**Kick-off memo: hydrogen patrol hexacopter**

The national waterways agency inspects levees and locks with battery drones that must land every 25 minutes. It is tendering for a six-rotor survey drone that runs on a hydrogen fuel cell. We plan 200 aircraft a year. The contract guarantees only the first year, so build cost should stay under €22,000 and tooling under €40,000 in all.

**Flight**
- 1,300 mm wheelbase, 1.5 kg payload, 13.5 kg at take-off with payload.
- 1,970 W continuous from the fuel cell system on a 50 V bus.
- 45 minutes of hover with full payload.
- If the hydrogen supply fails, 2 minutes of powered flight to land.

**Fits and interfaces**
- The agency's exchange cylinders: 5 L, 35 MPa, 2 kg, 146 mm across and 466 mm long, with a 28 mm neck (M18 × 1.5) at one end and a 16 mm blind boss at the other. Their diameter varies a little with the maker. One person changes a cylinder in the field without tools.
- The agency's cameras: up to 120 mm tall, hung underneath by four M3 screws on a 60 mm square, with a 12 V supply.
- The aircraft travels ready to fly in a trailer bay 2.1 m by 1.9 m and 500 mm high.

**Use**
- Dry weather, up to 30 °C, from dusty towpaths.
- Level landings at up to 1.5 m/s without damage.
- Hydrogen must shut off at the cylinder whenever power is lost, and leaks must be detected on board.
- The agency's own workshops change batteries, filters and damaged arms, so these must come out without stripping the aircraft.

Processes and suppliers are open. Please come back with a layout, the load cases behind it, and a frank list of what is still to be proven.

## Design

**1. What the aircraft has to carry**

At 13.5 kg it weighs 132 N, or 22 N a rotor in hover. I want twice that for gusts, so each rotor gives 45 N: 6 × 45 / 132 = 2.0.

For landing I take 2 m/s, above the 1.5 asked. If legs and arms give 22 mm, the peak is 2² / 0.022 = 182 m/s², and each of four legs takes 13.5 × 182 / 4 = 614 N.

**2. Four arms and two side frames**

Six radial arms are the obvious layout. But the fuel cell's warm air has to leave at the flanks, and the two middle arms would cross the fans there. So four arms leave the body ahead of and behind the fans. Each holds a rail square to it, and two rails a side carry three motors.

The T-joint sits 439 mm from the middle motor and 211 from the end motor. At full thrust the end motor pulls 45 × 0.211 = 9.5 N m, and half the middle motor 22.5 × 0.439 = 9.9 N m, so the arm is hardly twisted.

Propellers of 590 mm on a 650 mm pitch leave 60 mm between tips. The swept size is 1,890 × 1,716 mm, which fits the trailer, so no arm needs a folding joint.

Arms are 25 × 22 mm carbon tube, rails 22 × 19. On landing an arm sees 614 N × 0.309 m = 190 N m at its clamp; over a section modulus of 614 mm³ that is 310 MPa. Moulded carbon booms could be lighter, but their moulds would eat the tooling money. Straight tubes are bought cut and drilled.

**3. Direct drive at each rotor**

| | Needed | Available |
|---|---|---|
| Hover torque | 0.67 N m (127 W ideal / 0.6, at 314 rad/s) | 0.8 rated |
| Full-thrust torque | 1.4 N m (369 W / 0.6, at 450 rad/s) | 1.4 peak |
| Bearing thrust | 45 N | two 696 bearings, several hundred N static |
| Rail bending | 9.9 N m | a tube that this loads to about 23 MPa at the lead hole |

The propeller sits on the motor bell, so there is no reducer. Full thrust has no torque to spare and lasts seconds only. In hover at the 14.5 kg now estimated, the rear motors need 0.67 × 24.6 / 22 = 0.75 N m with trim. That is only 6% under their rating, and the 0.6 is assumed: a heat run must confirm it, or they need a larger motor. At each motor, two aluminium halves clamp the rail ends; the lower one holds the speed controller in the downwash.

**4. The cylinder on top, held by its ends**

Under the body, the cylinder would put 146 mm between fuel cell and camera, and a leak would rise into the electronics. On top it lies in an open slot in the shell, and lifts straight out.

Its diameter varies, so straps or a fitted cradle would need adjusting. Instead the boss slides in a bush in the front A-frame, and a cap clamps the neck on the rear one. To change it: uncouple the hose, unplug two leads, undo two thumb screws, lift the cap, slide the cylinder 11 mm aft and lift.

The valve carries the regulator and a solenoid shut-off that closes without power, ahead of every hose. One leak sensor sits on the neck cap, the other under the deck by the stacks' fittings.

**5. Two short stacks instead of one long one**

A single stack of 176 cells would be 317 mm long and give 113 V. Two of 88 cells lie side by side in a 200 mm box. Each gives 88 × 0.64 V × 19 A = 1,070 W to its own converter input.

In hover, at about 17 A, a stack sheds 88 × 17 × (1.25 − 0.64) = 910 W. Air at 90 m³/h carries about 29 W/K, so it warms by 31 K. Air enters by the belly and both ends, passes filters between the stacks, and four 70 mm fans blow it out at the flanks.

The packs grow and shrink, so 24 pairs of disc springs keep 610 N on each tie rod. They allow 24 × 0.075 = 1.8 mm of growth. Only the front end plate is screwed down; the rear one slides, and its slots stop it at 1.75 mm.

**6. A shallow box that takes the arms**

Each arm root is bolted through the deck to a 30 mm pillar and a lower plate. The 190 N m becomes about 6 kN in each plate (190 / 0.032 m). Two 6 mm dowels carry it into 2 mm of aluminium at 6,000 / (2 × 6 × 2) = 250 MPa, or 268 at 14.5 kg; 6061-T6 yields in bearing at about 340. Screws alone would slip in their clearance holes. The side walls are fan guards and also tie the nose pillars to the tail pillars.

**7. Batteries beside the camera's mount**

Two six-cell packs in series cover peaks and the landing reserve. They lie flat on the payload plate, away from the cylinder, in a slot 30 mm high. At 24 mm thick they clear the screw heads above by 4.3 mm, and slide out forward once the straps are open and the front stops are off.

**8. Leads and hoses**

Power and signal leads run inside arms and rails, through a bush in each T-joint. Plugs 4.8 mm across are drawn through one by one. Heavy leads run in pairs, to spare the compass. One 6 mm hose feeds a Y under the deck; each stack drains at its lowest port through its own purge valve, and the common vent ends in the open, below the shell.

**Making, at 200 a year**
- Laser-cut aluminium: deck, lower plates, side walls, propeller washers, payload plate (7075-T6). No tools; shapes stay flat. The cell tray is also bent.
- Milled 6061-T6: T-joints, arm roots, motor mounts, pillars, A-frames, neck cap, end plates. Pockets have radii for the cutter.
- Thermoformed ASA: shell. It needs draft and one cheap tool, where an injection mould of 578 × 277 mm would take much of the budget.
- Injection moulded: legs (PA6-GF30, 800 a year, one shape for all four) and fan shrouds (ABS). These two earn their moulds.
- Printed ASA: shell blocks, battery stops, filter frame.
- Laser-cut copper, PET and foam: stack layers, pads, filters. Milled plastic: port inserts (PPSU), saddle (PA6).
- Sawn: mast and its foot, rod sleeves, spring guides.
- Bought: tubes, motors, speed controllers, propellers, cell packs, cylinder and valve, fans, batteries, converter, avionics, fittings. The power board is made as a four-layer circuit board.

**Assembly**
1. Tighten each purge valve in the loose end plate, since the springs later block the spanner. Build and leak-test the stacks.
2. Screw the stacks into the tray; add shrouds and deck.
3. Fit roots, pillars, lower plates, fans, side walls, A-frames and mast.
4. Pin and bond arms and rails in the T-joints, add legs, thread the leads and clamp the arms.
5. Fit the drives, converter, power board, hoses and payload plate.
6. Lower the shell; add antenna, batteries, filter and cylinder. Check the directions of turning, then fit the propellers.

In service an arm leaves its slit clamp by two pinch screws, once the cylinder is out, its rail is freed from the middle motor's mount and the leads are unplugged and drawn back. The shell is meant to stay on: it would cover six of the eight pinch screws, so three notches in the edge of its opening let a long 2.5 mm key down to them. The filter lifts out through the deck once the cylinder is out.

**Check against the brief**

Take-off mass, vibration and the drawing of the arms' leads must be settled before the design is released. The model below has no remedy yet for the first two.

| Target | Verdict |
|---|---|
| Wheelbase 1,300 mm | Met: 2 × 650 |
| Trailer 2,100 × 1,900 × 500 mm | Met: 1,890 × 1,716 × 456 |
| Camera 120 mm tall, M3 on 60 mm, 12 V | Met at rest: 150 mm under the plate. On landing to be tested, by a drop with a dummy camera: at 1.5 m/s legs and arms give about 18 mm and the plate sags some 3 more, 21 against the 30 left. Legs 10 mm shorter would leave 20, and a full-height camera would touch |
| Payload 1.5 kg | To be tested in flight |
| Take-off mass 13.5 kg | Missed: estimated 14.5 kg, which leaves 1.9 times hover thrust. Work out how much of the 1 kg smaller batteries and thinner milled parts can save within landing reserve, peak current, strength and stiffness; the rest is a question to the agency |
| 1,970 W at 50 V | To be tested: 2,140 W less converter, fans and valves leaves 1,970, with no reserve; any further loss calls for more cells |
| 45 min hover | To be tested: 120 g of hydrogen gives about 1.88 kWh; at an estimated 1,780 W, 63 min before purge losses |
| 2 min without hydrogen | To be tested: 146 Wh / 1,780 W = 4.9 min from full. Peaks drain the same packs, so the aircraft must be called down before they fall to the 59 Wh that 2 min take |
| 30 °C, dust | To be tested: air leaves the stacks near 61 °C in hover and 65 at 19 A. The packs' maker must allow that with dusty filters, or they need more air |
| Landing at 1.5 m/s | To be tested: at 14.5 kg and 2 m/s the arms reach 333 MPa, and the tubes' maker must first state a higher bending strength. The stress in the legs is still to be worked out; the drop test must also watch the side walls |
| Cylinder change without tools | Met only if each exchange cylinder has its valve fitted beforehand, which the agency has yet to confirm; moving a valve across takes a tool |
| Shut-off and leak detection | Met by layout; function to be tested |
| Batteries, filter, arms | Met for batteries and filter, with the shell on. To be tested for arms: the key's way to the farthest pinch screw runs 22 mm outside the shell's opening, and the notch there reaches 26, but a trial must show that the leads can be drawn back and threaded with the shell on |
| Cost and tooling | Not costed, so open until parts and tools are priced; served by stock tubes, flat sheet, the formed shell and only two moulds |

One weak spot I don't accept: the whole aircraft may have vibration modes near 61 and 69 Hz, inside the rotors' 50 to 72 Hz, where an arm could crack in flight, so the first one needs a shake test before it flies. Modes found in that range must be moved out of it by stiffer tubes or joints, which may add mass and give less on landing, so the 614 N a leg must then be worked out again.

Two smaller ones stay open: the centre of mass lies about 14 mm aft, which costs each end rotor some 0.9 N of trim until some units move forward. The legs have no dampers, and must get them if the drop test does damage.

design.py (build123d, millimetres) builds the pieces and their assembly, and ends with product, the parts list, where each made piece names the folder of its shop programs. Its other words: bodies: what moves as one, the first standing still; joins: how the copies of a body hold; joints: a tree, each at 0 in the pose drawn; cables: drawn only; order: each copy with the way it comes from, and how far; show: about six seconds of the product at work; in_place: wound, tied or threaded where it sits; carries: the load of its use; yearly: how many are made in a year; spec: the ratings, loads, sizes and flows of such a product; drives: what moves each axis; tools: tool points with their payload; balances: it walks, flies, swims or balances. Part 1 of 4:

FILE: design.py
"""Hydrogen fuel cell hexacopter, 1,300 mm wheelbase, with a 5 L cylinder. The nose points to -y, the aircraft's left is +x."""

import functools
import math

from build123d import *


# ---------------------------------------------------------------- layout
HEX_R = 650  # centre to each motor, and motor to motor
RAIL_Z = 238  # rail axis over the floor; a camera 120 tall keeps 30 under it for the landing
JOINT_AT = 439  # T-joint along the rail, from the middle motor
ARM_RISE = 8.5  # the arms climb toward the body
# name, bearing from +x, heading of its mount, blade angle, turn from above (1 anticlockwise)
ROTORS = [("middle left", 0, 0, 83, 1), ("rear left", 60, 120, 150, -1), ("rear right", 120, 60, 30, 1),
          ("middle right", 180, 180, 83, -1), ("front right", 240, 300, 149, 1), ("front left", 300, 240, 33, -1)]
CLEAR = {3: 3.4, 4: 4.5}  # clearance holes
PITCH = {3: 0.5, 4: 0.7, 5: 0.8}
CLINCH_HOLE = 4.2
LEAD_IN, DRAFT = 0.4, 1

# ---------------------------------------------------------------- tubes: roll-wrapped carbon
RAIL_D, RAIL_WALL = 22, 1.5
RAIL_START, RAIL_WIRE_D = 16, 14.05  # its end from the middle motor's axis; the leads' way in
ARM_D, ARM_WALL = 25, 1.5
ARM_START, ARM_L, ARM_NOTCH = 13, 410, 7  # the notch for the root's key pin
RAIL_CAP_L, RAIL_CAP_WALL, RAIL_CAP_HOLE = 4, 1, 14  # keeps the leads off the tube's edge, and passes their plugs
FERRULE_D, FERRULE_BORE, FERRULE_L, FERRULE_GAP = 25, 22.1, 22, 0.5  # the sleeve where a rail leaves its mount
DOWEL_D, DOWEL_L, KEY_PIN_L, DOWEL_HOLE, DOWEL_SEAT = 3, 6, 12, 3.1, 2.98  # they clock each tube and each root
BUSH_FLANGE_T, BUSH_PRESS = 1, 0.02
LEAD_BUSH = (12, 14, 7, 20)  # bore, outside, length, flange: pins a rail's wall in its T-joint, and lines the leads' way

# ---------------------------------------------------------------- motor mounts: two halves that clamp the rail
MOUNT_L, MOUNT_W, MOUNT_R = 70, 36, 4
MOUNT_TOP, MOUNT_STEP, MOUNT_BOTTOM = 15, -15, -24
MOUNT_GAP = 0.5  # each half stops this far from the rail's axis
MOUNT_ROOF, MOUNT_FLOOR, MOUNT_WALL = 11.5, -22.5, 2
MOUNT_BAY_L, BAY_R = 45, 3.5  # room for the speed controller
MOUNT_SLOT_L, MOUNT_SLOT_TOP = 36, 4  # cooling slot along the seam
GILL_Z, GILL_H, GILL_RUN, GILL_SAW, GILL_DEPTH = 8, 2.5, 24, 20, 2.5  # a second slot over it, sawn
MOUNT_SCREW_X, MOUNT_SCREW_Y, MOUNT_THREAD = 29, 14, 6.5
MOUNT_WIRE_W = 18
SHAFT_HOLE = 11
CORNER_TURN = 120  # each rail leaves the corner mount at this angle from its outward direction
CORNER_REACH, CORNER_SEAT, CORNER_DOWEL = 46, 17, 32  # along each rail
CORNER_SCREWS = (23, 40)
CORNER_OUT, CORNER_IN, CORNER_HALF = 35, -28, 24
CORNER_R, CORNER_BLEND, CORNER_WIRE_X, CORNER_WIRE = 5.5, 8, -2, (28, 14)
PHASE_AT, PHASE_SLOT = (16.5, 12.5), (10, 6.5)  # the motor's leads and their bullet plugs drop into the mount beside the rail
PHASE_SLEEVE_L, PHASE_SLEEVE_WALL = 5, 0.5
ESC_L, ESC_W, ESC_H, ESC_SOCKET, PLUG_PITCH = 42, 30, 9, (6, 16, 5.5), 5  # three single plugs side by side
ESC_CORNER_X = 17.5

# ---------------------------------------------------------------- T-joint and leg
TEE_D, TEE_LIP_D, TEE_RING_L, TEE_L = 29, 28, 34, 57
TEE_BOND = 0.3  # on the diameter, for the epoxy and the tube's tolerance
TEE_PIN_X, TEE_GLUE_D, TEE_GLUE_Y = 37.5, 2, 10  # the arm's dowel, which the leg traps; epoxy goes in by one hole until it shows at the other
FORK_W, FORK_PLAY, FORK_TOP, FORK_BOTTOM, FORK_BLEND = 18, 0.3, -16, -29, 6.5
FORK_SCREWS, FORK_SCREW_Z, FORK_HEAD_HOLE = (27, 48), -22.5, 8
LEG_TONGUE, LEG_FLANGE, LEG_FRAME, LEG_BRACE, LEG_BRACE_T = 4.4, 3.6, 6.5, 4.6, 3.6  # a flange round a lattice
LEG_HEAD_T, LEG_FOOT_T = 18, 9
TONGUE_AT, TONGUE_SIZE, TONGUE_HOLE = (35.5, -23.5), (34, 14.4, 1), 4.3  # the part in the fork; the shoulder below it bears on both cheeks
LEG_TOP = (16, 53)  # along the arm
LEG_OUTER = [(11.56, -95), (17, -180), (26, -212), (38, -235.5)]  # along the arm, below the rail
LEG_TIP = (42, -RAIL_Z)
LEG_INNER = [(44.5, -234), (57.4, -120)]
LEG_NODES = [(23, -30), (57, -65), (13.6, -101), (53, -136), (18, -174)]  # where the braces meet the frame
LEG_WEB = -215  # a web closes the foot below this

# ---------------------------------------------------------------- arm root
ROOT_AT = 355  # the collar's mouth along the arm
COLLAR_D, COLLAR_L, ROOT_L, ROOT_BORE = 31, 33, 74, 25.1
ROOT_W, ROOT_HUMP_W, ROOT_TOP, ROOT_EAR = 40, 25.6, 16.5, 9
ROOT_SLIT, ROOT_PINCH_X, ROOT_PINCH_Y, ROOT_PINCH_DEPTH = 1.5, (50, 61), 16.2, 17
ROOT_SCREW_S, ROOT_SCREW_N, ROOT_THREAD = (396, 420), 14, 8  # in plan, from the T-joint
ROOT_DOWEL, ROOT_KEY, ROOT_DOWEL_DEPTH = (391, -9), (417, 0), 4.5  # both stand in the deck, and the second in the arm's notch too
# the pillar under each root joins it to the bay plate and the side wall
PILLAR_H, PILLAR_R = 30, 4.2
PILLAR_Y, PILLAR_EDGE = (141, 189), [(82, 200), (60, 187.5), (55.5, 181), (79, 141)]
PILLAR_POCKET = [(96, 151.5), (96, 161), (84.5, 172), (84.5, 190), (69, 190), (62, 175), (69, 163), (79, 163), (79, 151.5)]
PILLAR_DOWELS, PILLAR_DOWEL_D, PILLAR_DOWEL_L, PILLAR_DOWEL_HOLE, PILLAR_DOWEL_SEAT = [(83, 146.2), (89.5, 177)], 6, 10, 6.1, 5.98
HORN_X, HORN_PAD, HORN_FLARE, HORN_R = 61, 11, 8, 6.5  # each pillar reaches out under a foot of the keeper or the neck post
PILLAR_SCREW_Y, PILLAR_SCREW_PITCH, PILLAR_THREAD = (146, 184), 15, 8

# ---------------------------------------------------------------- motor and propeller
MOTOR_D, MOTOR_H, MOTOR_BASE_D, MOTOR_PCD = 68, 24, 56, 25
MOTOR_THREAD, MOTOR_SEAT_D, MOTOR_SEAT_Z, MOTOR_WINDOWS = 5, 22, 29, 5
STATOR_D, STATOR_H, STATOR_SLOTS, MAGNETS, MOTOR_HUB_D, MOTOR_SHAFT = 60, 10, 24, 28, 19, 6
BEARING_D, BEARING_W, BEARING_Z = 15, 5, (1, 15)  # size 696
HUB_D, HUB_H, HUB_PILOT, HUB_PITCH, PROP_THREAD, WASHER_T = 26, 7, 4, 12, 6.5, 2
# blade sections: radius, leading edge (ahead, up), trailing edge (ahead, up), thickness
BLADE = [(8, 9, 0, -9, 0, 6.4), (22, 10, 0.5, -10, -0.5, 6.2), (36, 10, 2, -12, -1.5, 6), (50, 10.5, 4.5, -21, -5, 5.6),
         (64, 11.5, 7.5, -34, -10, 5), (78, 12, 9, -40, -12, 4.6), (95, 12, 8.5, -37, -9.5, 4.2), (120, 11, 8, -31, -6, 3.6),
         (160, 10, 8.5, -25, -1.5, 3), (200, 9, 10, -19, 3, 2.4), (240, 7.5, 12, -13, 7.5, 1.8), (275, 6, 14, -8, 11.5, 1.4), (295, 4, 15, -4, 14, 1)]

HEM_Z, SHELL_WALL = 238, 1.5  # lower edge
# rings from the hem up: share of the height, half width, nose y, tail y, narrowing toward the tail
HULL_RINGS = [(-0.06, 134.5, -252.5, 326.5, 0.21), (0.12, 133.5, -251, 325, 0.21), (0.3, 131, -249, 323.5, 0.2), (0.47, 126, -245, 321.5, 0.17),
              (0.62, 118, -240, 318, 0.12), (0.75, 108, -232, 313, 0.06), (0.85, 96, -222, 305, 0.02), (0.92, 83, -209, 293, 0),
              (0.97, 65, -188, 272, 0), (0.99, 48, -148, 245, 0), (1, 31, -80, 212, 0), (1, 14, 30, 180, 0)]
HULL_ROOF = [(-260, 409), (-150, 411), (-70, 411), (20, 394), (110, 371), (200, 346), (330, 302)]  # y, z
HULL_PLAN = (-105, 3.5, 5.5)  # y of the widest place, fullness of nose and tail
CHEEK_RINGS = [(-0.12, 143.5, -135, 172, 0.03), (0.2, 142, -132, 169, 0.03), (0.45, 140, -128, 165, 0.03), (0.65, 135, -122, 159, 0.03),
               (0.8, 127, -114, 151, 0.03), (0.92, 113, -102, 139, 0.03), (1, 90, -80, 117, 0.03)]
CHEEK_ROOF = [(-140, 330), (190, 330)]
CHEEK_PLAN = (0, 4.5, 4.5)
PANEL_X, PANEL_DRAFT = 139, 1.5  # the flat round the vents; it leans in rather than under
SKIRT = 12  # the sheet is drawn this far past the hem
OPENING = [(63, -218, 34), (85, -150, 150), (89, 20, 600), (85, 204, 14), (34, 250, 20)]  # for the cylinder: x, y, corner radius
KEY_WAY, KEY_WAY_X = (35, 9), 67.5  # notches in its edge, for a key to the pinch screws; their middle along the arm root
FRONT_NOTCH = [(-238, HEM_Z, 0), (-220, HEM_Z, 15), (-217, 313, 15), (-171, 313, 15), (-164, HEM_Z, 10), (-150, HEM_Z, 0)]  # y, z, corner radius
REAR_NOTCH = [(-30, HEM_Z, 0), (168, 274, 12), (170, 314, 16), (215, 314, 16), (215, HEM_Z, 10), (230, HEM_Z, 0)]
VENTS, VENT_Y, VENT_Z, VENT_PITCH, VENT_W, VENT_H, VENT_R = 8, -75, 272, 20, 9, 17, 3
BORDER_Y, BORDER_Z, BORDER, BORDER_W, BORDER_DEPTH = -5, 274, (166, 32, 5), 1.5, 0.5
BLOCK_W, BLOCK_L, BLOCK_H, BLOCK_R, BLOCK_BOND = 56, 40, 14, 3, 0.1  # glued into nose and tail
NOSE_BLOCK_Y, TAIL_BLOCK_Y, BLOCK_SCREW_X, BLOCK_EDGE = -231, 300, 20, 6
INSERT_D, INSERT_L, INSERT_HOLE_L = 4, 4, 8

DECK_Z, DECK_T = 278, 2  # underside; it is the roof over stacks, terminals and boards
DECK_TOP = DECK_Z + DECK_T
DECK_SIDE = [(99.5, 130, 10), (104, 150, 10), (104, 172, 10), (86, 207, 6)]
DECK_NOSE, DECK_TAIL = [(56, -241, 10)], [(68, 248, 6), (36, 256, 10), (30, 308, 6)]
NOSE_WAY, TAIL_WAY = (42, -225), (0, 221)  # the leads go through the deck beyond the bays
GROMMET_HOLE, GROMMET_BORE, GROMMET_D, GROMMET_LIP = 20, 15, 25, 2  # slit, and fitted round the leads
GROMMET_SLOT = 8  # the leads are laid into the tray from the side, with their plugs on
WINDOW_R, PLATE_R = 4, 2.5
BAY_T = 2
BAY_Z = DECK_Z - PILLAR_H
# the lower plates under nose and tail
BAY_EDGE = [(34, 116, 4), (34, 143, 6), (60, 143, 6), (68, 136, 6), (97, 136, 4), (97, 164, 2), (104, 167, 3), (104, 190, 6), (82, 206, 6)]
BAY_Y, BAY_BAR = 159, 12  # the middle of a bay; the bar across its air hole
BEND_R = 1.5
BOX, BOX_Z, TRAY_T, TRAY_LIP, SIDE_WALL_T = 200, 182, 1, 14, 2
TRAY_W = BOX - 2 * SIDE_WALL_T
TRAY_SCREW_X, TRAY_SCREW_Y = 79, 108.5
TRAY_WIRE_X, TRAY_WIRE_Z = 85, (263, 197)  # the leads' ways over and under the fans
TRAY_GAP, TRAY_GAP_Y, REAR_INTAKE = (17, 60), 96.5, (22, 80)  # the rear wall is open behind each stack, for its nuts and fittings
TRAY_TONGUE, TONGUE_SLOT = 12, (2, 13)  # the floor rests in the side walls beside each payload spacer
MESH_D, MESH_PITCH, MESH_Z, MESH_ROWS, MESH_COLUMNS = 5, 8, 192, 7, 21  # the intake in the front wall
FILTER_SLOT, FILTER_SCREW_Y = (32, 167), 91  # in the floor for the air, in the deck for the filter
GRILLE_RINGS, GRILLE_W, GRILLE_GAP = (15, 22.5, 30), 5.5, 3
SIDE_WALL_Z, SIDE_WALL_TOP = 180, 277.5
SIDE_EAR_Z, SIDE_EAR_END, SIDE_EAR_R, GUSSET_Y, GUSSET_Z = 248.5, 191, 8, 164, 222  # the side walls are the frame's spars
PAYLOAD_T, PAYLOAD_SPACER_L, PAYLOAD_SPACER_D, PAYLOAD_POSTS = 2, 30, 6, (93, 40)  # the posts stand abreast of the gimbal
PAYLOAD_Z = BOX_Z - PAYLOAD_SPACER_L - PAYLOAD_T
PAYLOAD_PATTERN, PAYLOAD_HOLE, PAYLOAD_WINDOW, PAYLOAD_WINDOW_Y = 60, 20, (44, 36), 72  # gimbal face

# ---------------------------------------------------------------- fuel cell: two open-cathode stacks of foil plates, side by side on the converter
# A cell has 50 x 76 of membrane: at 0.5 A/cm2 and 0.64 V a stack gives 19 A, 56 V and 1,070 W.
CELLS, CELL_T, CELL_W, CELL_H, CELL_R, PACK_END, AIR_CHANNEL = 88, 1.8, 54, 92, 2, 3, (1.1, 76)
COLLECTOR_T, COLLECTOR_INSET, INSULATOR_T, END_T, END_R = 0.5, 2, 1.5, 8, 1
PACK_L = CELLS * CELL_T + 2 * PACK_END
END_Y = PACK_L / 2 + COLLECTOR_T + INSULATOR_T  # inner face of an end plate
LINER_T, LINER_X, LINER_L = 0.5, (13.5, 72), 192  # film on floor and deck, between each live stack and the frame
STACK_PAD_T, STACK_PAD_W = 1.5, CELL_W - 1  # squeezed to 1 between film and cells, it keeps out water and chips; closed-cell silicone foam
END_H = DECK_Z - BOX_Z - TRAY_T - 2 * LINER_T
STACK_X, STACK_Z = 40, DECK_Z - LINER_T - END_H / 2
ROD_X, ROD_Z, ROD_L, ROD_FRONT, SLEEVE_D, SLEEVE_L, SLEEVE_WALL, SLEEVE_HOLE = 13, 41.5, 225, -98.5, 6, 170.5, 0.9, 6.2
# Each pair of discs is pressed down from a cone of 0.25: the pack may grow 1.8 before they are flat, and shrink 4.2 before they are slack.
DISC_D, DISC_BORE, DISC_WASHER_T, DISC_SETS, DISC_SET_T, DISC_CONE = 10, 5.2, 1, 24, 1, 0.075
DISC_L = DISC_SETS * (DISC_SET_T + DISC_CONE) + 2 * DISC_WASHER_T
DISC_GUIDE = (5, 4.2, 32)  # outside, bore, length: a plain tube between the discs and the rod's thread
PORT_Z, PORT_D, MANIFOLD, PACK_SKIN = 33, 5, (14, 3), 0.5
SEAL_BORE, SEAL_CORD, SEAL_HOLE = 6, 2.5, 11.6  # O-rings between pack and end plate; collector and insulator hold their squeeze at 20 %
PORT_FLANGE, PORT_FLANGE_T, PORT_SHANK, PORT_PROUD, PORT_PLAY, PORT_THREAD = (18, 13), 2, 10, 3, 0.2, 11  # keeps the wet gas off the end plate
END_POCKET, END_POCKET_X, END_POCKET_DEPTH = (19, 46), 12.5, 6
END_SCREW_X, END_THREAD, GUIDE_SLOT = 21, 7, (9, 5.8)  # only the front plate is screwed down; the rear one slides 1.7 each way on two screw heads
TAB_W, TAB_X, TAB_END = 14, 45, 51
FAN_Y, FAN_S, FAN_T, FAN_PITCH, FAN_BORE, FAN_HUB, FAN_BLADES, FAN_HOLE = 38, 70, 25, 61.5, 67, 32, 7, 4.3
SHROUD_H, SHROUD_L, SHROUD_T, SHROUD_WALL, SHROUD_R, SHROUD_BOSS, PROBE_Z, PROBE_HOLE = 91, PACK_L - 2, 6, 1.6, 3, (7.6, 5), 39.5, 6
FAN_X = STACK_X + CELL_W / 2 + SHROUD_T
FILTER_T, CAGE_WALL, CAGE_BAR, CAGE_RAIL, CAGE_BAYS = 3, 1.6, 4, 7, 5  # with the cylinder out, both mats lift out through the deck on one frame
LID_T, LID, LID_EAR = 3, (19, 85), (14, 96)  # corners of the frame's lid, and of the ears for its screws
CAGE_W = 2 * (STACK_X - CELL_W / 2 - FILTER_T)

# ---------------------------------------------------------------- cylinder and gas
# The cylinder hangs by its two ends, so its diameter may vary: the boss slides in the keeper's bush, and the neck is clamped.
# Keeper and neck post are A-frames that stand on the four pillars, and load no free part of the deck.
# On them it bounces and sways above 115 Hz, and surges above 85; a touchdown puts under 20 MPa in frames and horns.
TANK_D, TANK_Z, TANK_FRONT, TANK_REAR, TANK_DOME = 146, 364, -208, 224, 64
TANK_WALL, NECK_D, NECK_END, NECK_THREAD = 7, 28, 246, 18  # M18 x 1.5
BOSS_L, BOSS_PLAY, BOSS_LEAD, BOSS_BUSH = 12, 0.1, 2, (16, 18, 12, 24)  # bore, outside, length, flange
TANK_SLIDE = 11  # aft, out of the bush, once the neck cap is off
VALVE_D, VALVE_L, VALVE_PORT_Y, VALVE_TOP_Y = 34, 54, 22, 43
COIL_D, COIL_L, COIL_TURN = 18, 16, 150  # the shut-off's coil, turned from upright
SADDLE_Y, SADDLE_T, SADDLE_HALF, SADDLE_H, SADDLE_SCREW_X, SADDLE_THREAD = -125, 12, 40, 17, 30, 9  # takes the cylinder as it is laid in
PAD_T, PAD_SQUEEZE, PAD_ARC = 5, 1.5, 56
FRAME_FOOT, FRAME_KNEE = 10, (-75, -73)  # width of a foot; where a leg leaves it, outside and inside, under the cylinder's axis
KEEPER_Y, KEEPER_HEAD, KEEPER_ARCH = -216, 13, (7, -17)
POST_Y, POST_T, POST_W, POST_SHOULDER, POST_ARCH, POST_SCREW_X, CAP_H = 240, 10, 48, -21, (12, -21), 19, 19
POST_LEG_T, POST_STEP = 18, -38  # under the dome's way its legs are deeper, toward the nose
POST_THREAD, CAP_EAR, CAP_SHOULDER, CAP_CROWN, CAP_R = 9, 12.5, 13, 7, 6
CAP_T = 20  # reaches forward to the dome, and keeps the boss in its bush
THUMB_L, THUMB_HEAD, THUMB_COLLAR, THUMB_GROOVES = 20, (16, 3.5), (8, 9.5), 46
SOLENOID_D, SOLENOID_L, SOLENOID_HEX = 16, 36, (14, 6)  # a purge valve in line with each stack's lowest port
FITTING_D, ELBOW_H, ELBOW_L, FITTING_BORE, HOSE_D, COUPLING_D = 12, 13, 21, 2.5, 6, 15
FITTING_THREAD, COUPLING_THREAD = 10, 4  # long studs, for the threads in plastic
BRANCH_AT, BRANCH_STUD, BRANCH_HOLE, BRANCH_FLATS, BRANCH_PITCH, BRANCH_L = (29, 222), (12, 10), 12.3, 14, 13, 30  # parts the supply under the deck
SNIFFER, SNIFFER_Y = (12, 20, 8), (121.5, 243)  # hydrogen sensors: under the deck at the stacks' fittings, and on the neck cap over the valve

# ---------------------------------------------------------------- electrics
# Flat packs on the payload plate, clear of the cylinder. Swollen by a tenth, they still slide out forward 2 under the floor's screws
BATTERY, BATTERY_X, BATTERY_Y = (54, 172, 24), 61, 0
STOP, STOP_PLAY, STOP_SCREW_X, STOP_HOLE_L = (40, 9, 8), 0.5, 14, 6  # one at each end of a pack
STRAP_W, STRAP_T, STRAP_PITCH, STRAP_SLOT = 20, 1, 124, (24, 2.5)  # they close under the plate
SWITCH, PACK_SOCKET, PACK_SOCKET_AT, BALANCE_SOCKET, BALANCE_SOCKET_AT = (62, 62, 22), (22, 11, 10), (13, 0), (22, 6, 7), (13, -13)  # under the nose bay
CLIP, CLIP_WALL, CLIP_X, CLIP_Y = (14, 8, 18), 1, 48, (-60, 70)
AUTOPILOT, AUTOPILOT_R, AUTOPILOT_AT, TAPE_T = (44, 84, 12.5), 5, (-77.5, 0), 4
RADIO, RADIO_AT = (34, 54, 12), (80, -20)
AERIAL_AT, AERIAL_D, AERIAL_L, AERIAL_STUD, SMA_PITCH, AERIAL_HOLE = (0, 285), 9, 140, 6.35, 0.7, 6.5  # hangs under the tail from an SMA socket
BOARD, BOARD_R, BOARD_SIDE_HOLE, BOARD_REAR_HOLE, BOARD_POST_L = (96, 84, 1.6), 3, (43, -8), (11, 36), 8
BOARD_Z, BOARD_HOLE = BAY_Z + BOARD_POST_L, 3.2
# Three XT30 a side lie flat at the board's edge and look forward; the leads from converter and battery are soldered through it.
ROTOR_SOCKET_X, AUTOPILOT_SOCKET, PAYLOAD_SOCKET = {"rear": 37.5, "front": 22.5, "middle": 7.5}, (-44, 4), (44, 4)
INLET_X, INLET_Y, INLET_PITCH, INLET_HOLE = 23, 30, 14, 4.4
XT30_Z, SMALL_PLUG_H = 2.6, 9  # where the leads leave their plugs, over the board
BUS_SOCKET, BUS_PITCH, BUS_SOCKET_AT, SWITCH_SOCKET_AT = (14, 19, 10), 9.5, (18, 18), (18, 7)  # two 6 mm bullets in the flank of converter and battery switch: along it, and up
CONTROLLER, FINS, FIN_PITCH, FIN_GAP, FIN_H = (108, 84, 27), 16, 4, 2.8, 11  # fuel cell controller and converter
LEDGE_L, LEDGE_H = 12, 17  # the cover stands back from its socket end, where the tie rods reach over it
STACK_SOCKET, STACK_SOCKET_AT, FAN_SOCKET, FAN_SOCKET_AT = (9, 16, 8), (48, 33), (9, 5, 6), (48, 21)
COOLER_S, COOLER_T, COOLER_PITCH, COOLER_BORE, COOLER_HUB, GUARD_WIRE, GUARD_RINGS = 60, 15, 50, 57, 29, 1.6, (8, 15, 22, 29)  # blows up into its fins
BUTTON_AT, BUTTON_D, BUTTON_HOLE = (61.5, 150), 7, 7.3
# The mast stands outside the cylinder's way up. A set screw on a flat at each end fixes the compass's heading.
MAST_Y, MAST_D, MAST_FLAT, MAST_FLAT_L, MAST_SET_Z, SET_SCREW_L, MAST_HOLE = -82, 4, 0.5, 8, 8, 4, 11
MAST_FOOT, MAST_FOOT_Z, MAST_FOOT_L, MAST_FOOT_SCREWS, MAST_SOCKET, MAST_SOCKET_D = 10, 252, 48, (5, 19), 18, 4.1  # on the side wall
MAST_AT = (-BOX / 2 - MAST_FOOT / 2, MAST_Y)
ANTENNA_D, ANTENNA_H, ANTENNA_Z, ANTENNA_HUB, ANTENNA_SOCKET, ANTENNA_OUTLET = 50, 11, 445, (11, 8), 12, (9, 6, 4.5)

UP, DOWN = (Align.CENTER, Align.CENTER, Align.MIN), (Align.CENTER, Align.CENTER, Align.MAX)


# ================================================================ sketches and surfaces
def polar(r, angle):
    return r * math.cos(math.radians(angle)), r * math.sin(math.radians(angle))


def pair(x, y):
    return [(x, y), (-x, y)]


def four(x, y):
    return [(x, y), (-x, y), (-x, -y), (x, -y)]


def both_sides(half):
    """An outline from the corners of its +x half."""
    return half + [(-x, y, r) for x, y, r in reversed(half)]


def outline(corners):
    """A face from corners (x, y, radius)."""
    area = sum(a[0] * b[1] - a[1] * b[0] for a, b in zip(corners, corners[1:] + corners[:1]))
    with BuildSketch() as shape:
        Polygon(*[c[:2] for c in (corners if area > 0 else corners[::-1])], align=None)
        for x, y, r in corners:
            if r:
                fillet(shape.vertices().sort_by_distance((x, y, 0))[0], r)
    return shape.sketch


def curve(rows, at):
    """The value at a place on a smooth curve through rows (place, value)."""
    last = len(rows) - 1
    k = min(max(sum(r[0] <= at for r in rows) - 1, 0), last - 1)
    p, q = ((rows[min(i + 1, last)][1] - rows[max(i - 1, 0)][1]) / (rows[min(i + 1, last)][0] - rows[max(i - 1, 0)][0]) for i in (k, k + 1))
    h = rows[k + 1][0] - rows[k][0]
    t = (at - rows[k][0]) / h
    return (1 + 2 * t) * (1 - t) ** 2 * rows[k][1] + t * (1 - t) ** 2 * h * p + t * t * (3 - 2 * t) * rows[k + 1][1] + t * t * (t - 1) * h * q


def skin(rings, roof, plan, wall, count=48):
    """A smooth solid lofted through rings that follow the roof line; with wall, the room inside it."""
    widest, nose_n, tail_n = plan
    grid = []
    for step in range(3 * len(rings) - 2):
        rise, half, nose, tail, taper = (curve([(i, r[j]) for i, r in enumerate(rings)], step / 3) for j in range(5))
        mid = nose + (tail - nose) * (widest - rings[0][2]) / (rings[0][3] - rings[0][2])
        ring = []
        for k in range(count):
            along, across = polar(1, 360 * k / count)
            n = tail_n if along > 0 else nose_n
            r = (abs(across) ** n + abs(along) ** n) ** (-1 / n)
            aft = max(r * along, 0)
            y = mid + r * along * (tail - mid if along > 0 else mid - nose)
            ring.append(Vector(half * r * across * (1 - taper * 3 * aft**2 / (1 + 2 * aft)), y, HEM_Z + rise * (curve(roof, y) - HEM_Z)))
        grid.append(ring)
    last = len(grid) - 1
    grid = [[p + (ring[(k + 1) % count] - ring[k - 1]).cross(grid[min(i + 1, last)][k] - grid[max(i - 1, 0)][k]).normalized() * wall
             for k, p in enumerate(ring)] for i, ring in enumerate(grid)]
    a, b = grid[-1][0], grid[-1][count // 2]
    grid[0] = [Vector(p.X, p.Y, HEM_Z - SKIRT - wall) for p in grid[0]]
    grid[-1] = [Vector(p.X, p.Y, a.Z + (b.Z - a.Z) * (p.Y - a.Y) / (b.Y - a.Y)) for p in grid[-1]]
    return Solid.make_loft([Wire([Edge.make_spline(ring, periodic=True, parameters=list(range(count + 1)))]) for ring in grid])


@functools.cache
def hull(wall=0):
    return skin(HULL_RINGS, HULL_ROOF, HULL_PLAN, wall)


@functools.cache
def shell_form(wall=0):
    """Hull and cheeks, with a flat on each flank."""
    with BuildPart() as form:
        add(skin(CHEEK_RINGS, CHEEK_ROOF, CHEEK_PLAN, wall))
        with BuildSketch(Plane.XZ), Locations((0, HEM_Z - 2 * SKIRT)):
            Trapezoid(2 * (PANEL_X - wall), HEM_Z, 90 - PANEL_DRAFT, align=(Align.CENTER, Align.MIN))
        extrude(amount=HEX_R, both=True, mode=Mode.INTERSECT)
        add(hull(wall))
    return form.part


def notch_shape(corners):
    return outline([*corners, (corners[-1][0], HEM_Z - 2 * SKIRT, 0), (corners[0][0], HEM_Z - 2 * SKIRT, 0)])


def vent_shapes():
    with BuildSketch() as vents, Locations(*[(VENT_Y + k * VENT_PITCH, VENT_Z) for k in range(VENTS)]):
        RectangleRounded(VENT_W, VENT_H, VENT_R)
    return vents.sketch


def border_shape(grow=0):
    """The line round the vents, or one of its two edges."""
    w, h, r = BORDER
    return outline([(BORDER_Y + y, BORDER_Z + z, r + grow) for y, z in four(w / 2 + grow, h / 2 + grow)])


# ================================================================ shell
def make_shell():
    with BuildPart() as border:
        extrude(Plane.YZ * (border_shape(BORDER_W / 2) - border_shape(-BORDER_W / 2)), amount=2 * PANEL_X, both=True)
        add(shell_form(BORDER_DEPTH), mode=Mode.SUBTRACT)
    with BuildPart() as shell:
        add(shell_form())
        add(border.part, mode=Mode.SUBTRACT)
        add(shell_form(SHELL_WALL), mode=Mode.SUBTRACT)
        extrude(outline(both_sides(OPENING)), amount=2 * HEM_Z, mode=Mode.SUBTRACT)
        for root in (ROOTS[0], ROOTS[2], ROOTS[3]):  # the rear right root's screws lie within the opening
            with BuildSketch(Plane(root * Pos(KEY_WAY_X, ROOT_PINCH_Y, ROOT_TOP))):
                SlotCenterToCenter(*KEY_WAY)
            extrude(amount=TANK_D, mode=Mode.SUBTRACT)
        extrude(Plane.YZ.offset(-2 * PANEL_X) * (notch_shape(FRONT_NOTCH) + notch_shape(REAR_NOTCH) + vent_shapes()), amount=4 * PANEL_X, mode=Mode.SUBTRACT)
        with Locations(MAST_AT):
            Cylinder(MAST_HOLE / 2, ANTENNA_Z, align=UP, mode=Mode.SUBTRACT)
        split(bisect_by=Plane.XY.offset(HEM_Z))
    return shell.part


def shell_block(y):
    """Follows the inside of the shell, and stands on the deck."""
    with BuildPart() as block:
        with BuildSketch(Plane.XY.offset(DECK_TOP)), Locations((0, y + math.copysign(BLOCK_L / 2 - BLOCK_EDGE, y))):
            RectangleRounded(BLOCK_W, BLOCK_L, BLOCK_R)
        extrude(amount=BLOCK_H)
        add(hull(SHELL_WALL + BLOCK_BOND), mode=Mode.INTERSECT)
        with Locations((BLOCK_SCREW_X, y, DECK_TOP), (-BLOCK_SCREW_X, y, DECK_TOP)):
            Cylinder(INSERT_D / 2, INSERT_HOLE_L, align=UP, mode=Mode.SUBTRACT)
    return block.part


def make_nose_block():
    return shell_block(NOSE_BLOCK_Y)


def make_tail_block():
    return shell_block(TAIL_BLOCK_Y)


# ================================================================ arms, rails and legs
RAIL_END = HEX_R + MOUNT_L / 2
RAIL_DOWELS = (CORNER_DOWEL, HEX_R - MOUNT_SCREW_X)
FERRULES = (CORNER_REACH + FERRULE_GAP, HEX_R - MOUNT_L / 2 - FERRULE_GAP - FERRULE_L)


def make_rail_tube():
    """The arm leaves along +y. Of each pair of dowel holes one stands upright, whichever hand the rail is fitted."""
    with BuildPart() as tube:
        with BuildSketch(Plane.YZ.offset(RAIL_START)):
            Circle(RAIL_D / 2)
            Circle(RAIL_D / 2 - RAIL_WALL, mode=Mode.SUBTRACT)
        extrude(amount=RAIL_END - RAIL_START)
        with Locations(*[Pos(x, 0) * Rot(turn, 0, 0) for x in RAIL_DOWELS for turn in (-ARM_RISE, ARM_RISE - 180)]):
            Cylinder(DOWEL_HOLE / 2, RAIL_D, align=UP, mode=Mode.SUBTRACT)
        with BuildSketch(Plane.XZ), Locations((JOINT_AT, 0)):
            Circle(RAIL_WIRE_D / 2)
        extrude(amount=-RAIL_D, mode=Mode.SUBTRACT)
    return tube.part


def make_rail_cap():
    plug = (RAIL_D - TEE_BOND) / 2 - RAIL_WALL
    with BuildPart() as cap:
        Cylinder(RAIL_D / 2, RAIL_CAP_WALL, align=UP)
        Cylinder(plug, RAIL_CAP_L, align=DOWN)
        Cylinder(plug - RAIL_CAP_WALL, RAIL_CAP_L, align=DOWN, mode=Mode.SUBTRACT)
        Hole(RAIL_CAP_HOLE / 2)
    return cap.part


def make_arm_tube():
    with BuildPart() as tube:
        with BuildSketch(Plane.YZ.offset(ARM_START)):
            Circle(ARM_D / 2)
            Circle(ARM_D / 2 - ARM_WALL, mode=Mode.SUBTRACT)
        extrude(amount=ARM_L)
        with BuildSketch():
            with Locations((TEE_PIN_X, 0)):
                Circle(DOWEL_HOLE / 2)
            with Locations((ARM_START + ARM_L, 0)):
                SlotOverall(2 * ARM_NOTCH, DOWEL_HOLE)
        extrude(amount=-ARM_D, mode=Mode.SUBTRACT)
    return tube.part


def flanged_bush(bore, outside, length, flange):
    """Its flange stands on z = 0."""
    with BuildPart() as bush:
        with Locations((0, 0, BUSH_FLANGE_T)):
            Cylinder(outside / 2, length, align=DOWN)
        chamfer(bush.edges().group_by(Axis.Z)[0], LEAD_IN)
        Cylinder(flange / 2, BUSH_FLANGE_T, align=UP)
        Hole(bore / 2)
    return bush.part


def tee_socket():
    """The arm's socket with the leg's fork under it, seen along the arm."""
    with BuildSketch() as socket:
        Circle(TEE_D / 2)
        Rectangle(FORK_W, -FORK_BOTTOM, align=(Align.CENTER, Align.MAX))
        fillet(socket.vertices().filter_by(lambda v: FORK_BOTTOM < v.Y < -1), FORK_BLEND)
    return socket.sketch


def make_t_joint():
    """The rail runs along y, the arm along +x."""
    r = TEE_D / 2
    with BuildPart() as tee:
        extrude(Plane.YZ.offset(r) * tee_socket(), amount=TEE_L - r)
        with BuildSketch(Plane.XZ):
            Circle(r)
            Rectangle(r, TEE_D, align=(Align.MIN, Align.CENTER))
        extrude(amount=r, both=True)
        Cylinder(TEE_LIP_D / 2, TEE_RING_L, rotation=(90, 0, 0))
        with Locations((0, -FORK_PLAY / 2, FORK_TOP)):
            Box(3 * TEE_L, LEG_TONGUE + FORK_PLAY, TEE_D, align=DOWN, mode=Mode.SUBTRACT)
        with Locations(Plane.XZ.offset(TEE_RING_L / 2), Plane.XZ.reverse().offset(TEE_RING_L / 2)):
            CounterSinkHole((RAIL_D + TEE_BOND) / 2, (RAIL_D + TEE_BOND) / 2 + LEAD_IN, TEE_RING_L, 90)
        with Locations(Plane.YZ.offset(TEE_L)):
            CounterSinkHole((ARM_D + TEE_BOND) / 2, (ARM_D + TEE_BOND) / 2 + LEAD_IN, TEE_L - ARM_START, 90)
            Hole((LEAD_BUSH[1] - BUSH_PRESS) / 2, TEE_L)
        with BuildSketch():
            with Locations((TEE_PIN_X, 0)):
                Circle(DOWEL_SEAT / 2)
            with Locations((0, TEE_GLUE_Y), (0, -TEE_GLUE_Y)):
                Circle(TEE_GLUE_D / 2)
        extrude(amount=FORK_BOTTOM, mode=Mode.SUBTRACT)
        for d, way in ((FORK_HEAD_HOLE, 1), (4, -1)):  # the heads pass one cheek, and clamp the leg to the other, which is tapped
            with BuildSketch(Plane.XZ), Locations(*[(x, FORK_SCREW_Z) for x in FORK_SCREWS]):
                Circle(d / 2)
            extrude(amount=way * FORK_W, mode=Mode.SUBTRACT)
    return tee.part


def on_arm(x, z):
    """A point of the T-joint, in the leg's upright plane."""
    c, s = polar(1, ARM_RISE)
    return x * c - z * s, x * s + z * c


def leg_outline():
    a, b = (on_arm(x, FORK_BOTTOM) for x in LEG_TOP)
    with BuildSketch() as leg:
        with BuildLine():
            ThreePointArc(a, *LEG_OUTER[:2])
            ThreePointArc(*LEG_OUTER[1:])
            ThreePointArc(LEG_OUTER[-1], LEG_TIP, LEG_INNER[0])
            ThreePointArc(*LEG_INNER, b)
            Line(b, a)
        make_face()
    return leg.sketch.face()


def inset(face, by):
    return Face(face.outer_wire().offset_2d(-by, kind=Kind.INTERSECTION))


def drafted(face, height, lean):
    """A prism up from the parting plane; lean 1 narrows it, -1 widens it."""
    top = inset(face, lean * height * math.tan(math.radians(DRAFT))).outer_wire()
    return Solid.make_loft([face.outer_wire(), Pos(0, 0, height) * top], ruled=True)


def make_leg():
    """Lies in the xy plane, which is the mould's parting: x along the arm, y up."""
    edge, half = leg_outline(), LEG_HEAD_T / 2
    with BuildSketch() as windows:
        add(inset(edge, LEG_FRAME))
        with Locations((0, LEG_WEB)):
            Rectangle(RAIL_Z, RAIL_Z, align=(Align.CENTER, Align.MAX), mode=Mode.SUBTRACT)
        for a, b in zip(LEG_NODES, LEG_NODES[1:]):
            with Locations(((a[0] + b[0]) / 2, (a[1] + b[1]) / 2)):
                Rectangle(math.dist(a, b) + 2 * LEG_FRAME, LEG_BRACE, rotation=math.degrees(math.atan2(b[1] - a[1], b[0] - a[0])), mode=Mode.SUBTRACT)
    with BuildPart() as braces:
        add(drafted(inset(edge, LEG_FLANGE / 2), LEG_BRACE_T / 2, 1))
        for window in windows.faces().filter_by(lambda f: f.area > LEG_FRAME**2):
            add(drafted(window, LEG_BRACE_T / 2, -1), mode=Mode.SUBTRACT)
    with BuildPart() as leg:
        add(drafted(edge, half, 1))
        add(drafted(inset(edge, LEG_FLANGE), half, -1), mode=Mode.SUBTRACT)
        add(braces.part)
        with BuildSketch(Plane.YZ):
            Polygon((LEG_TIP[1] - 1, -1), (0, -1), (0, half), (LEG_TIP[1] - 1, LEG_FOOT_T / 2), align=None)
        extrude(amount=RAIL_Z, mode=Mode.INTERSECT)
        with BuildSketch(Plane.XY.rotated((0, 0, ARM_RISE))):
            with Locations(TONGUE_AT):
                RectangleRounded(*TONGUE_SIZE)
            with Locations(*[(x, FORK_SCREW_Z) for x in FORK_SCREWS]):
                Circle(TONGUE_HOLE / 2, mode=Mode.SUBTRACT)
        extrude(amount=LEG_TONGUE / 2)
        mirror(about=Plane.XY)
    return leg.part


ROOT_FLOOR = Pos(-ROOT_AT, 0, 0) * Rot(0, ARM_RISE, 0) * Pos(0, 0, DECK_TOP - RAIL_Z)  # the deck, seen from an arm root
ROOT_HOLES = [(s, n) for s in ROOT_SCREW_S for n in (ROOT_SCREW_N, -ROOT_SCREW_N)]
ROOT_SEAT = ARM_START + ARM_L - ROOT_AT


def make_arm_root():
    """A slit clamp; the arm goes in along +x."""
    with BuildPart() as root:
        with BuildSketch(Plane.YZ.offset(COLLAR_L)):
            for w, top in ((ROOT_W, ROOT_EAR), (ROOT_HUMP_W, ROOT_TOP)):
                with Locations((0, top)):
                    Rectangle(w, ROOT_L, align=(Align.CENTER, Align.MAX))
        extrude(amount=ROOT_L - COLLAR_L)
        split(bisect_by=Plane(ROOT_FLOOR))
        with BuildSketch(Plane.YZ):
            Circle(COLLAR_D / 2)
        extrude(amount=COLLAR_L)
        with Locations(Plane.YZ.reverse()):
            CounterSinkHole(ROOT_BORE / 2, ROOT_BORE / 2 + LEAD_IN, ROOT_SEAT, 90)
            Hole(ARM_D / 2 - ARM_WALL, ROOT_L)
        Box(ROOT_L, ROOT_W, ROOT_SLIT, align=(Align.MIN, Align.MIN, Align.CENTER), mode=Mode.SUBTRACT)
        with Locations(*[(x, ROOT_PINCH_Y, ROOT_EAR) for x in ROOT_PINCH_X]):
            CounterBoreHole(1.5, CLEAR[3] / 2, ROOT_EAR, ROOT_PINCH_DEPTH)
        with Locations(ROOT_FLOOR):
            with Locations(*ROOT_HOLES):
                Cylinder(2, ROOT_THREAD, align=UP, mode=Mode.SUBTRACT)
            for spot, depth in ((ROOT_DOWEL, ROOT_DOWEL_DEPTH), (ROOT_KEY, KEY_PIN_L)):
                with Locations(spot):
                    Cylinder(DOWEL_SEAT / 2, depth, align=UP, mode=Mode.SUBTRACT)
    return root.part


# ================================================================ motor mounts
MOTOR_HOLES = [polar(MOTOR_PCD / 2, 45 + 90 * k) for k in range(4)]
END_SCREWS, END_DOWELS = four(MOUNT_SCREW_X, MOUNT_SCREW_Y), [(-MOUNT_SCREW_X, 0)]


def on_rail(along, out, side=1):
    """A point of the corner mount: along a rail, and across it toward the outside."""
    c, s = polar(1, CORNER_TURN)
    return along * c + out * s, side * (along * s - out * c)


def rail_edge(out, x=None, y=None):
    """Where a line beside the rail meets a given x or y."""
    c, s = polar(1, CORNER_TURN)
    return on_rail((x - out * s) / c if y is None else (y + out * c) / s, out)


CORNER_HOLES = [on_rail(t, n, side) for t in CORNER_SCREWS for n in (MOUNT_SCREW_Y, -MOUNT_SCREW_Y) for side in (1, -1)]
CORNER_DOWELS = [on_rail(CORNER_DOWEL, 0, side) for side in (1, -1)]


def mirrored_in_x(half):
    return outline(half + [(x, -y, r) for x, y, r in reversed(half)])


def corner_outline():
    w = MOUNT_W / 2
    return mirrored_in_x([(CORNER_OUT, CORNER_HALF, CORNER_R), (*rail_edge(w, y=CORNER_HALF), CORNER_BLEND), (*on_rail(CORNER_REACH, w), MOUNT_R),
                          (*on_rail(CORNER_REACH, -w), MOUNT_R), (*rail_edge(-w, x=CORNER_IN), CORNER_BLEND)])


def corner_bay(grow=0):
    """The room between the rails' ends; grown by a wall, it is the belly."""
    x, y, r = CORNER_OUT - MOUNT_WALL + grow, CORNER_HALF - MOUNT_WALL + grow, BAY_R + grow
    seat_x, seat_y = on_rail(CORNER_SEAT + grow, 0)
    shoulder = seat_x + (y - seat_y) * math.tan(math.radians(CORNER_TURN / 2))
    return mirrored_in_x([(x, y, r), (shoulder, y, r), (*on_rail(CORNER_SEAT + grow, -RAIL_D / 2 - MOUNT_GAP), r)])


def end_outline():
    return outline([(*p, MOUNT_R) for p in four(MOUNT_L / 2, MOUNT_W / 2)])


def end_bay():
    return outline([(*p, BAY_R) for p in four(MOUNT_BAY_L / 2, MOUNT_W / 2 - MOUNT_WALL)])


def end_belly():
    return outline([(*p, BAY_R + MOUNT_WALL) for p in four(MOUNT_BAY_L / 2 + MOUNT_WALL, MOUNT_W / 2)])


def end_wire_way():
    return outline([(MOUNT_L / 2 + x, y, BAY_R) for x, y in four((MOUNT_L - MOUNT_BAY_L) / 2 + BAY_R, MOUNT_WIRE_W / 2)])


def corner_wire_way():
    """The leads loop out through it, and plug into the speed controller from below."""
    return outline([(CORNER_WIRE_X + x, y, BAY_R) for x, y in four(CORNER_WIRE[0] / 2, CORNER_WIRE[1] / 2)])


def phase_slot():
    with BuildSketch() as slot, Locations(PHASE_AT):
        SlotOverall(*PHASE_SLOT)
    return slot.sketch


def make_phase_sleeve():
    """A round sleeve, pressed oval by the slot that it lines."""
    with BuildPart() as sleeve:
        with BuildSketch():
            SlotOverall(*PHASE_SLOT)
            SlotOverall(*(size - 2 * PHASE_SLEEVE_WALL for size in PHASE_SLOT), mode=Mode.SUBTRACT)
        extrude(amount=-PHASE_SLEEVE_L)
    return sleeve.part


GILL_Y = MOUNT_W / 2 - GILL_DEPTH + GILL_SAW / 2
END_SEATS = [(0, -MOUNT_L, 2 * MOUNT_L)]  # heading, start, length
CORNER_SEATS = [(side * CORNER_TURN, RAIL_START - 1, CORNER_REACH) for side in (1, -1)]


def seat_plane(heading, start):
    return Plane(Rot(0, 0, heading) * Plane.YZ.offset(start).location)


def mount_top(edge, bay, seats, screws, dowels):
    with BuildPart() as top:
        extrude(Pos(0, 0, MOUNT_GAP) * edge, amount=MOUNT_TOP - MOUNT_GAP)
        extrude(bay, amount=MOUNT_ROOF, mode=Mode.SUBTRACT)
        for heading, start, length in seats:
            with BuildSketch(seat_plane(heading, start)):
                Circle(RAIL_D / 2)
            extrude(amount=length, mode=Mode.SUBTRACT)
        with Locations((0, 0, MOUNT_TOP)):
            Hole(SHAFT_HOLE / 2)
            with Locations(*MOTOR_HOLES):
                Hole(CLEAR[3] / 2)
            with Locations(*dowels):
                Hole(DOWEL_SEAT / 2)
        extrude(phase_slot(), amount=MOUNT_TOP, mode=Mode.SUBTRACT)
        with Locations(*screws):
            Cylinder(1.5, MOUNT_THREAD, align=UP, mode=Mode.SUBTRACT)
    return top.part


def mount_bottom(edge, belly, bay, seats, screws):
    with BuildPart() as bottom:
        extrude(Pos(0, 0, MOUNT_STEP) * edge, amount=-MOUNT_STEP - MOUNT_GAP)
        extrude(Pos(0, 0, MOUNT_BOTTOM) * belly, amount=MOUNT_STEP - MOUNT_BOTTOM)
        extrude(bay, amount=MOUNT_FLOOR, mode=Mode.SUBTRACT)
        for heading, start, length in seats:
            with BuildSketch(seat_plane(heading, start)):
                Circle(RAIL_D / 2)
            extrude(amount=length, mode=Mode.SUBTRACT)
        with Locations(*screws):
            Hole(CLEAR[3] / 2)
    return bottom.part


def make_end_mount_top():
    with BuildPart() as top:
        add(mount_top(end_outline(), end_bay(), END_SEATS, END_SCREWS, END_DOWELS))
        Box(MOUNT_SLOT_L, 2 * MOUNT_W, MOUNT_SLOT_TOP, align=UP, mode=Mode.SUBTRACT)
        with BuildSketch(Plane.XY.offset(GILL_Z)), Locations((0, GILL_Y), (0, -GILL_Y)):
            SlotCenterToCenter(GILL_RUN, GILL_SAW)
        extrude(amount=GILL_H, mode=Mode.SUBTRACT)
    return top.part

def make_end_mount_bottom():
    with BuildPart() as bottom:
        add(mount_bottom(end_outline(), end_belly(), end_bay(), END_SEATS, END_SCREWS))
        extrude(Pos(0, 0, MOUNT_STEP) * end_wire_way(), amount=MOUNT_BOTTOM, mode=Mode.SUBTRACT)
    return bottom.part


def make_corner_mount_top():
    return mount_top(corner_outline(), corner_bay(), CORNER_SEATS, CORNER_HOLES, CORNER_DOWELS)


def make_corner_mount_bottom():
    with BuildPart() as bottom:
        add(mount_bottom(corner_outline(), corner_bay(MOUNT_WALL), corner_bay(), CORNER_SEATS, CORNER_HOLES))
        extrude(corner_wire_way(), amount=MOUNT_BOTTOM, mode=Mode.SUBTRACT)
    return bottom.part


def make_speed_controller():
    with BuildPart() as esc:
        with BuildSketch():
            RectangleRounded(ESC_L, ESC_W, 2)
        extrude(amount=ESC_H)
        chamfer(esc.edges().group_by(Axis.Z)[-1], 1)
        for turn, reach in ((0, ESC_L / 2), (90, ESC_W / 2)):  # sockets for power and signal, at one end and one side
            with Locations(Rot(0, 0, turn) * Pos(reach, 0)):
                Box(*ESC_SOCKET, align=(Align.MAX, Align.CENTER, Align.MIN), mode=Mode.SUBTRACT)
    return esc.part


# ================================================================ motor and propeller
def make_motor_base():
    with BuildPart() as base:
        with BuildSketch():
            Circle(MOTOR_BASE_D / 2)
            with PolarLocations(MOTOR_BASE_D / 2 - 7, 4, 45):
                SlotOverall(20, 8, rotation=90, mode=Mode.SUBTRACT)
        extrude(amount=2.5)
        Cylinder(MOTOR_PCD / 2 + 3.5, MOTOR_THREAD, align=UP)
        Cylinder(MOTOR_HUB_D / 2, BEARING_Z[1] + BEARING_W, align=UP)
        Hole(BEARING_D / 2 - 1.2)
        for z in (0, BEARING_Z[1]):
            with Locations((0, 0, z)):
                Cylinder(BEARING_D / 2, BEARING_Z[0] + BEARING_W, align=UP, mode=Mode.SUBTRACT)
        with Locations(*MOTOR_HOLES):
            Hole(1.5)
    return base.part


def make_motor_bearing():
    with BuildPart() as bearing:
        Cylinder(BEARING_D / 2, BEARING_W, align=UP)
        Hole(MOTOR_SHAFT / 2 + 0.02)
        with BuildSketch(Plane.XY, Plane.XY.offset(BEARING_W - 0.4)):  # shields
            Circle(BEARING_D / 2 - 1.2)
            Circle(MOTOR_SHAFT / 2 + 1.4, mode=Mode.SUBTRACT)
        extrude(amount=0.4, mode=Mode.SUBTRACT)
    return bearing.part


def make_motor_stator():
    with BuildPart() as stator:
        with Locations((0, 0, MOTOR_H / 2)):
            Cylinder(STATOR_D / 2, STATOR_H)
            with PolarLocations(STATOR_D / 2, STATOR_SLOTS, 180 / STATOR_SLOTS):
                Box(22, 1.4, STATOR_H, mode=Mode.SUBTRACT)
            with PolarLocations(STATOR_D / 2 - 6.5, STATOR_SLOTS):  # coils
                Box(10, 4.2, STATOR_H + 5)
        Hole(MOTOR_HUB_D / 2)
    return stator.part


PROP_HOLES = [(HUB_PITCH / 2, 0), (-HUB_PITCH / 2, 0)]


def make_motor_bell():
    r, roof = MOTOR_D / 2, MOTOR_H - 2.5
    with BuildPart() as bell:
        with BuildSketch(Plane.XZ):
            Polygon((0, -1), (4.4, -1), (4.4, 0.9), (MOTOR_SHAFT / 2, 0.9), (MOTOR_SHAFT / 2, roof - 1.4), (4.4, roof - 1.4), (4.4, roof), (r - 1.7, roof),
                    (r - 1.7, 3), (r, 3), (r, MOTOR_H - 1.5), (r - 1.5, MOTOR_H), (MOTOR_SEAT_D / 2 + 2, MOTOR_H), (MOTOR_SEAT_D / 2, MOTOR_H + 2),
                    (MOTOR_SEAT_D / 2, MOTOR_SEAT_Z), (HUB_PILOT / 2, MOTOR_SEAT_Z), (HUB_PILOT / 2, MOTOR_SEAT_Z + 4.5),
                    (HUB_PILOT / 2 - 0.5, MOTOR_SEAT_Z + 5), (0, MOTOR_SEAT_Z + 5), align=None)
        revolve(axis=Axis.Z)
        with BuildSketch(Plane.XY.offset(roof)), PolarLocations(r - 11.5, MOTOR_WINDOWS, 18):
            Ellipse(7, 10.5)
        extrude(amount=MOTOR_H, mode=Mode.SUBTRACT)
        with Locations((0, 0, MOTOR_H / 2)), PolarLocations(STATOR_D / 2 + 1.5, MAGNETS):
            Box(2.2, 5.4, STATOR_H)
        with Locations((0, 0, MOTOR_SEAT_Z)), Locations(*PROP_HOLES):
            Hole(1.5, PROP_THREAD)
    return bell.part


def propeller(turn):
    with BuildPart() as blade:
        for r, nose, nose_z, tail, tail_z, thick in BLADE:
            lead, trail = Vector(turn * nose, nose_z), Vector(turn * tail, tail_z)
            chord, camber = trail - lead, min(r / 400, 0.25)
            with BuildSketch(Plane.YZ.shift_origin((0, 0, HUB_H / 2)).offset(r)):
                with BuildLine():
                    Spline(*[lead + chord * (1 - c) / 2 + Vector(0, thick * (s * (1 + camber * c) / 2 + camber * s * s))
                             for c, s in (polar(1, 30 * k) for k in range(12))], periodic=True)
                make_face()
        loft()
    with BuildPart() as prop:
        Cylinder(HUB_D / 2, HUB_H, align=UP)
        with PolarLocations(0, 2):
            add(blade.part)
        Hole(HUB_PILOT / 2 + 0.03, HUB_H + 1)
        with Locations(*PROP_HOLES):
            Hole(1.6, HUB_H + 1)
    return prop.part


def make_propeller_ccw():
    return propeller(1)


def make_propeller_cw():
    return propeller(-1)


def make_propeller_washer():
    with BuildPart() as washer:
        Cylinder(MOTOR_SEAT_D / 2, WASHER_T, align=UP)
        with Locations(*PROP_HOLES):
            Hole(CLEAR[3] / 2)
    return washer.part


# ================================================================ places
def rail_place(bearing, heading):
    """From the middle motor toward the end motor at this bearing."""
    return Pos(math.copysign(HEX_R, polar(1, bearing)[0]), 0, RAIL_Z) * Rot(0, 0, heading)


ENDS = [(bearing, heading) for _, bearing, heading, _, _ in ROTORS if bearing % 180]
RAILS = [rail_place(b, h) * Rot(ARM_RISE if (h - b) % 360 < 180 else 180 - ARM_RISE, 0, 0) for b, h in ENDS]
LEGS = [rail_place(b, h) * Pos(JOINT_AT, 0, 0) * Rot(0, 0, 90 if (h - b) % 360 < 180 else -90) for b, h in ENDS]
ARMS = [leg * Rot(0, -ARM_RISE, 0) for leg in LEGS]
ROOTS = [arm * Pos(ROOT_AT, 0, 0) for arm in ARMS]
MOUNTS = [Pos(*polar(HEX_R, bearing), RAIL_Z) * Rot(0, 0, heading) for _, bearing, heading, _, _ in ROTORS]
IS_END = [bool(r[1] % 180) for r in ROTORS]
MOTORS = [mount * Pos(0, 0, MOUNT_TOP) for mount in MOUNTS]
BELLS = [Pos(*polar(HEX_R, bearing), RAIL_Z + MOUNT_TOP) * Rot(0, 0, blade) for _, bearing, _, blade, _ in ROTORS]
ESCS = [m * (Pos(0, 0, MOUNT_FLOOR) if end else Pos(ESC_CORNER_X, 0, MOUNT_FLOOR) * Rot(0, 0, 90)) for m, end in zip(MOUNTS, IS_END)]
ROOT_POINTS = [tuple((leg * Pos(s, n, 0)).position)[:2] for leg in LEGS for s, n in ROOT_HOLES]
ROOT_PINS = [[tuple((leg * Pos(*spot)).position)[:2] for leg in LEGS] for spot in (ROOT_DOWEL, ROOT_KEY)]
TURNS = [Rot(0, 0, 0), Rot(0, 0, 180)]  # left and right, or tail and nose
STACKS = [Pos(side * STACK_X, 0, STACK_Z) * Rot(-90, 0, 0) * turn for side, turn in zip((1, -1), TURNS)]  # z aft, x outward
FANS = [turn * Pos(FAN_X, y, STACK_Z) * Rot(0, 90, 0) for turn in TURNS for y in (FAN_Y, -FAN_Y)]
END_POINTS = [(side * STACK_X + dx, -END_Y - END_T / 2) for side in (1, -1) for dx in (END_SCREW_X, -END_SCREW_X)]
GUIDE_POINTS = pair(STACK_X + END_SCREW_X, END_Y + END_T / 2)
TRAY_POINTS = [(x, y) for y in (TRAY_SCREW_Y, -TRAY_SCREW_Y) for x in (TRAY_SCREW_X, 0, -TRAY_SCREW_X)]
FILTER_POINTS = [(0, FILTER_SCREW_Y), (0, -FILTER_SCREW_Y)]
SADDLE_POINTS = pair(SADDLE_SCREW_X, SADDLE_Y)
POST_FOOT_Y = POST_Y + (POST_T - POST_LEG_T) / 2
FOOT_POINTS = [*pair(HORN_X, POST_FOOT_Y), *pair(HORN_X, KEEPER_Y)]
PILLAR_PINS = [p for k in range(4) for p in (four(*spot)[k] for spot in PILLAR_DOWELS)]
BLOCK_POINTS = [*pair(BLOCK_SCREW_X, NOSE_BLOCK_Y), *pair(BLOCK_SCREW_X, TAIL_BLOCK_Y)]
WAY_POINTS = [*pair(*NOSE_WAY), TAIL_WAY]
STOP_POINTS = [(x, y + way * ((BATTERY[1] + STOP[1]) / 2 + STOP_PLAY)) for way in (1, -1) for x, y in pair(BATTERY_X, BATTERY_Y)]
STOP_HOLES = [(x + dx, y) for x, y in STOP_POINTS for dx in (STOP_SCREW_X, -STOP_SCREW_X)]
BOARD_POINTS = [*pair(*BOARD_SIDE_HOLE), *pair(*BOARD_REAR_HOLE)]
COOLER_POINTS = four(COOLER_PITCH / 2, COOLER_PITCH / 2)
STRAP_POINTS = [(x, y + dy) for x, y in pair(BATTERY_X, BATTERY_Y) for dy in (STRAP_PITCH / 2, -STRAP_PITCH / 2)]
ROD_POINTS = four(ROD_X, ROD_Z)
PORT_POINTS = [(0, PORT_Z), (0, -PORT_Z)]
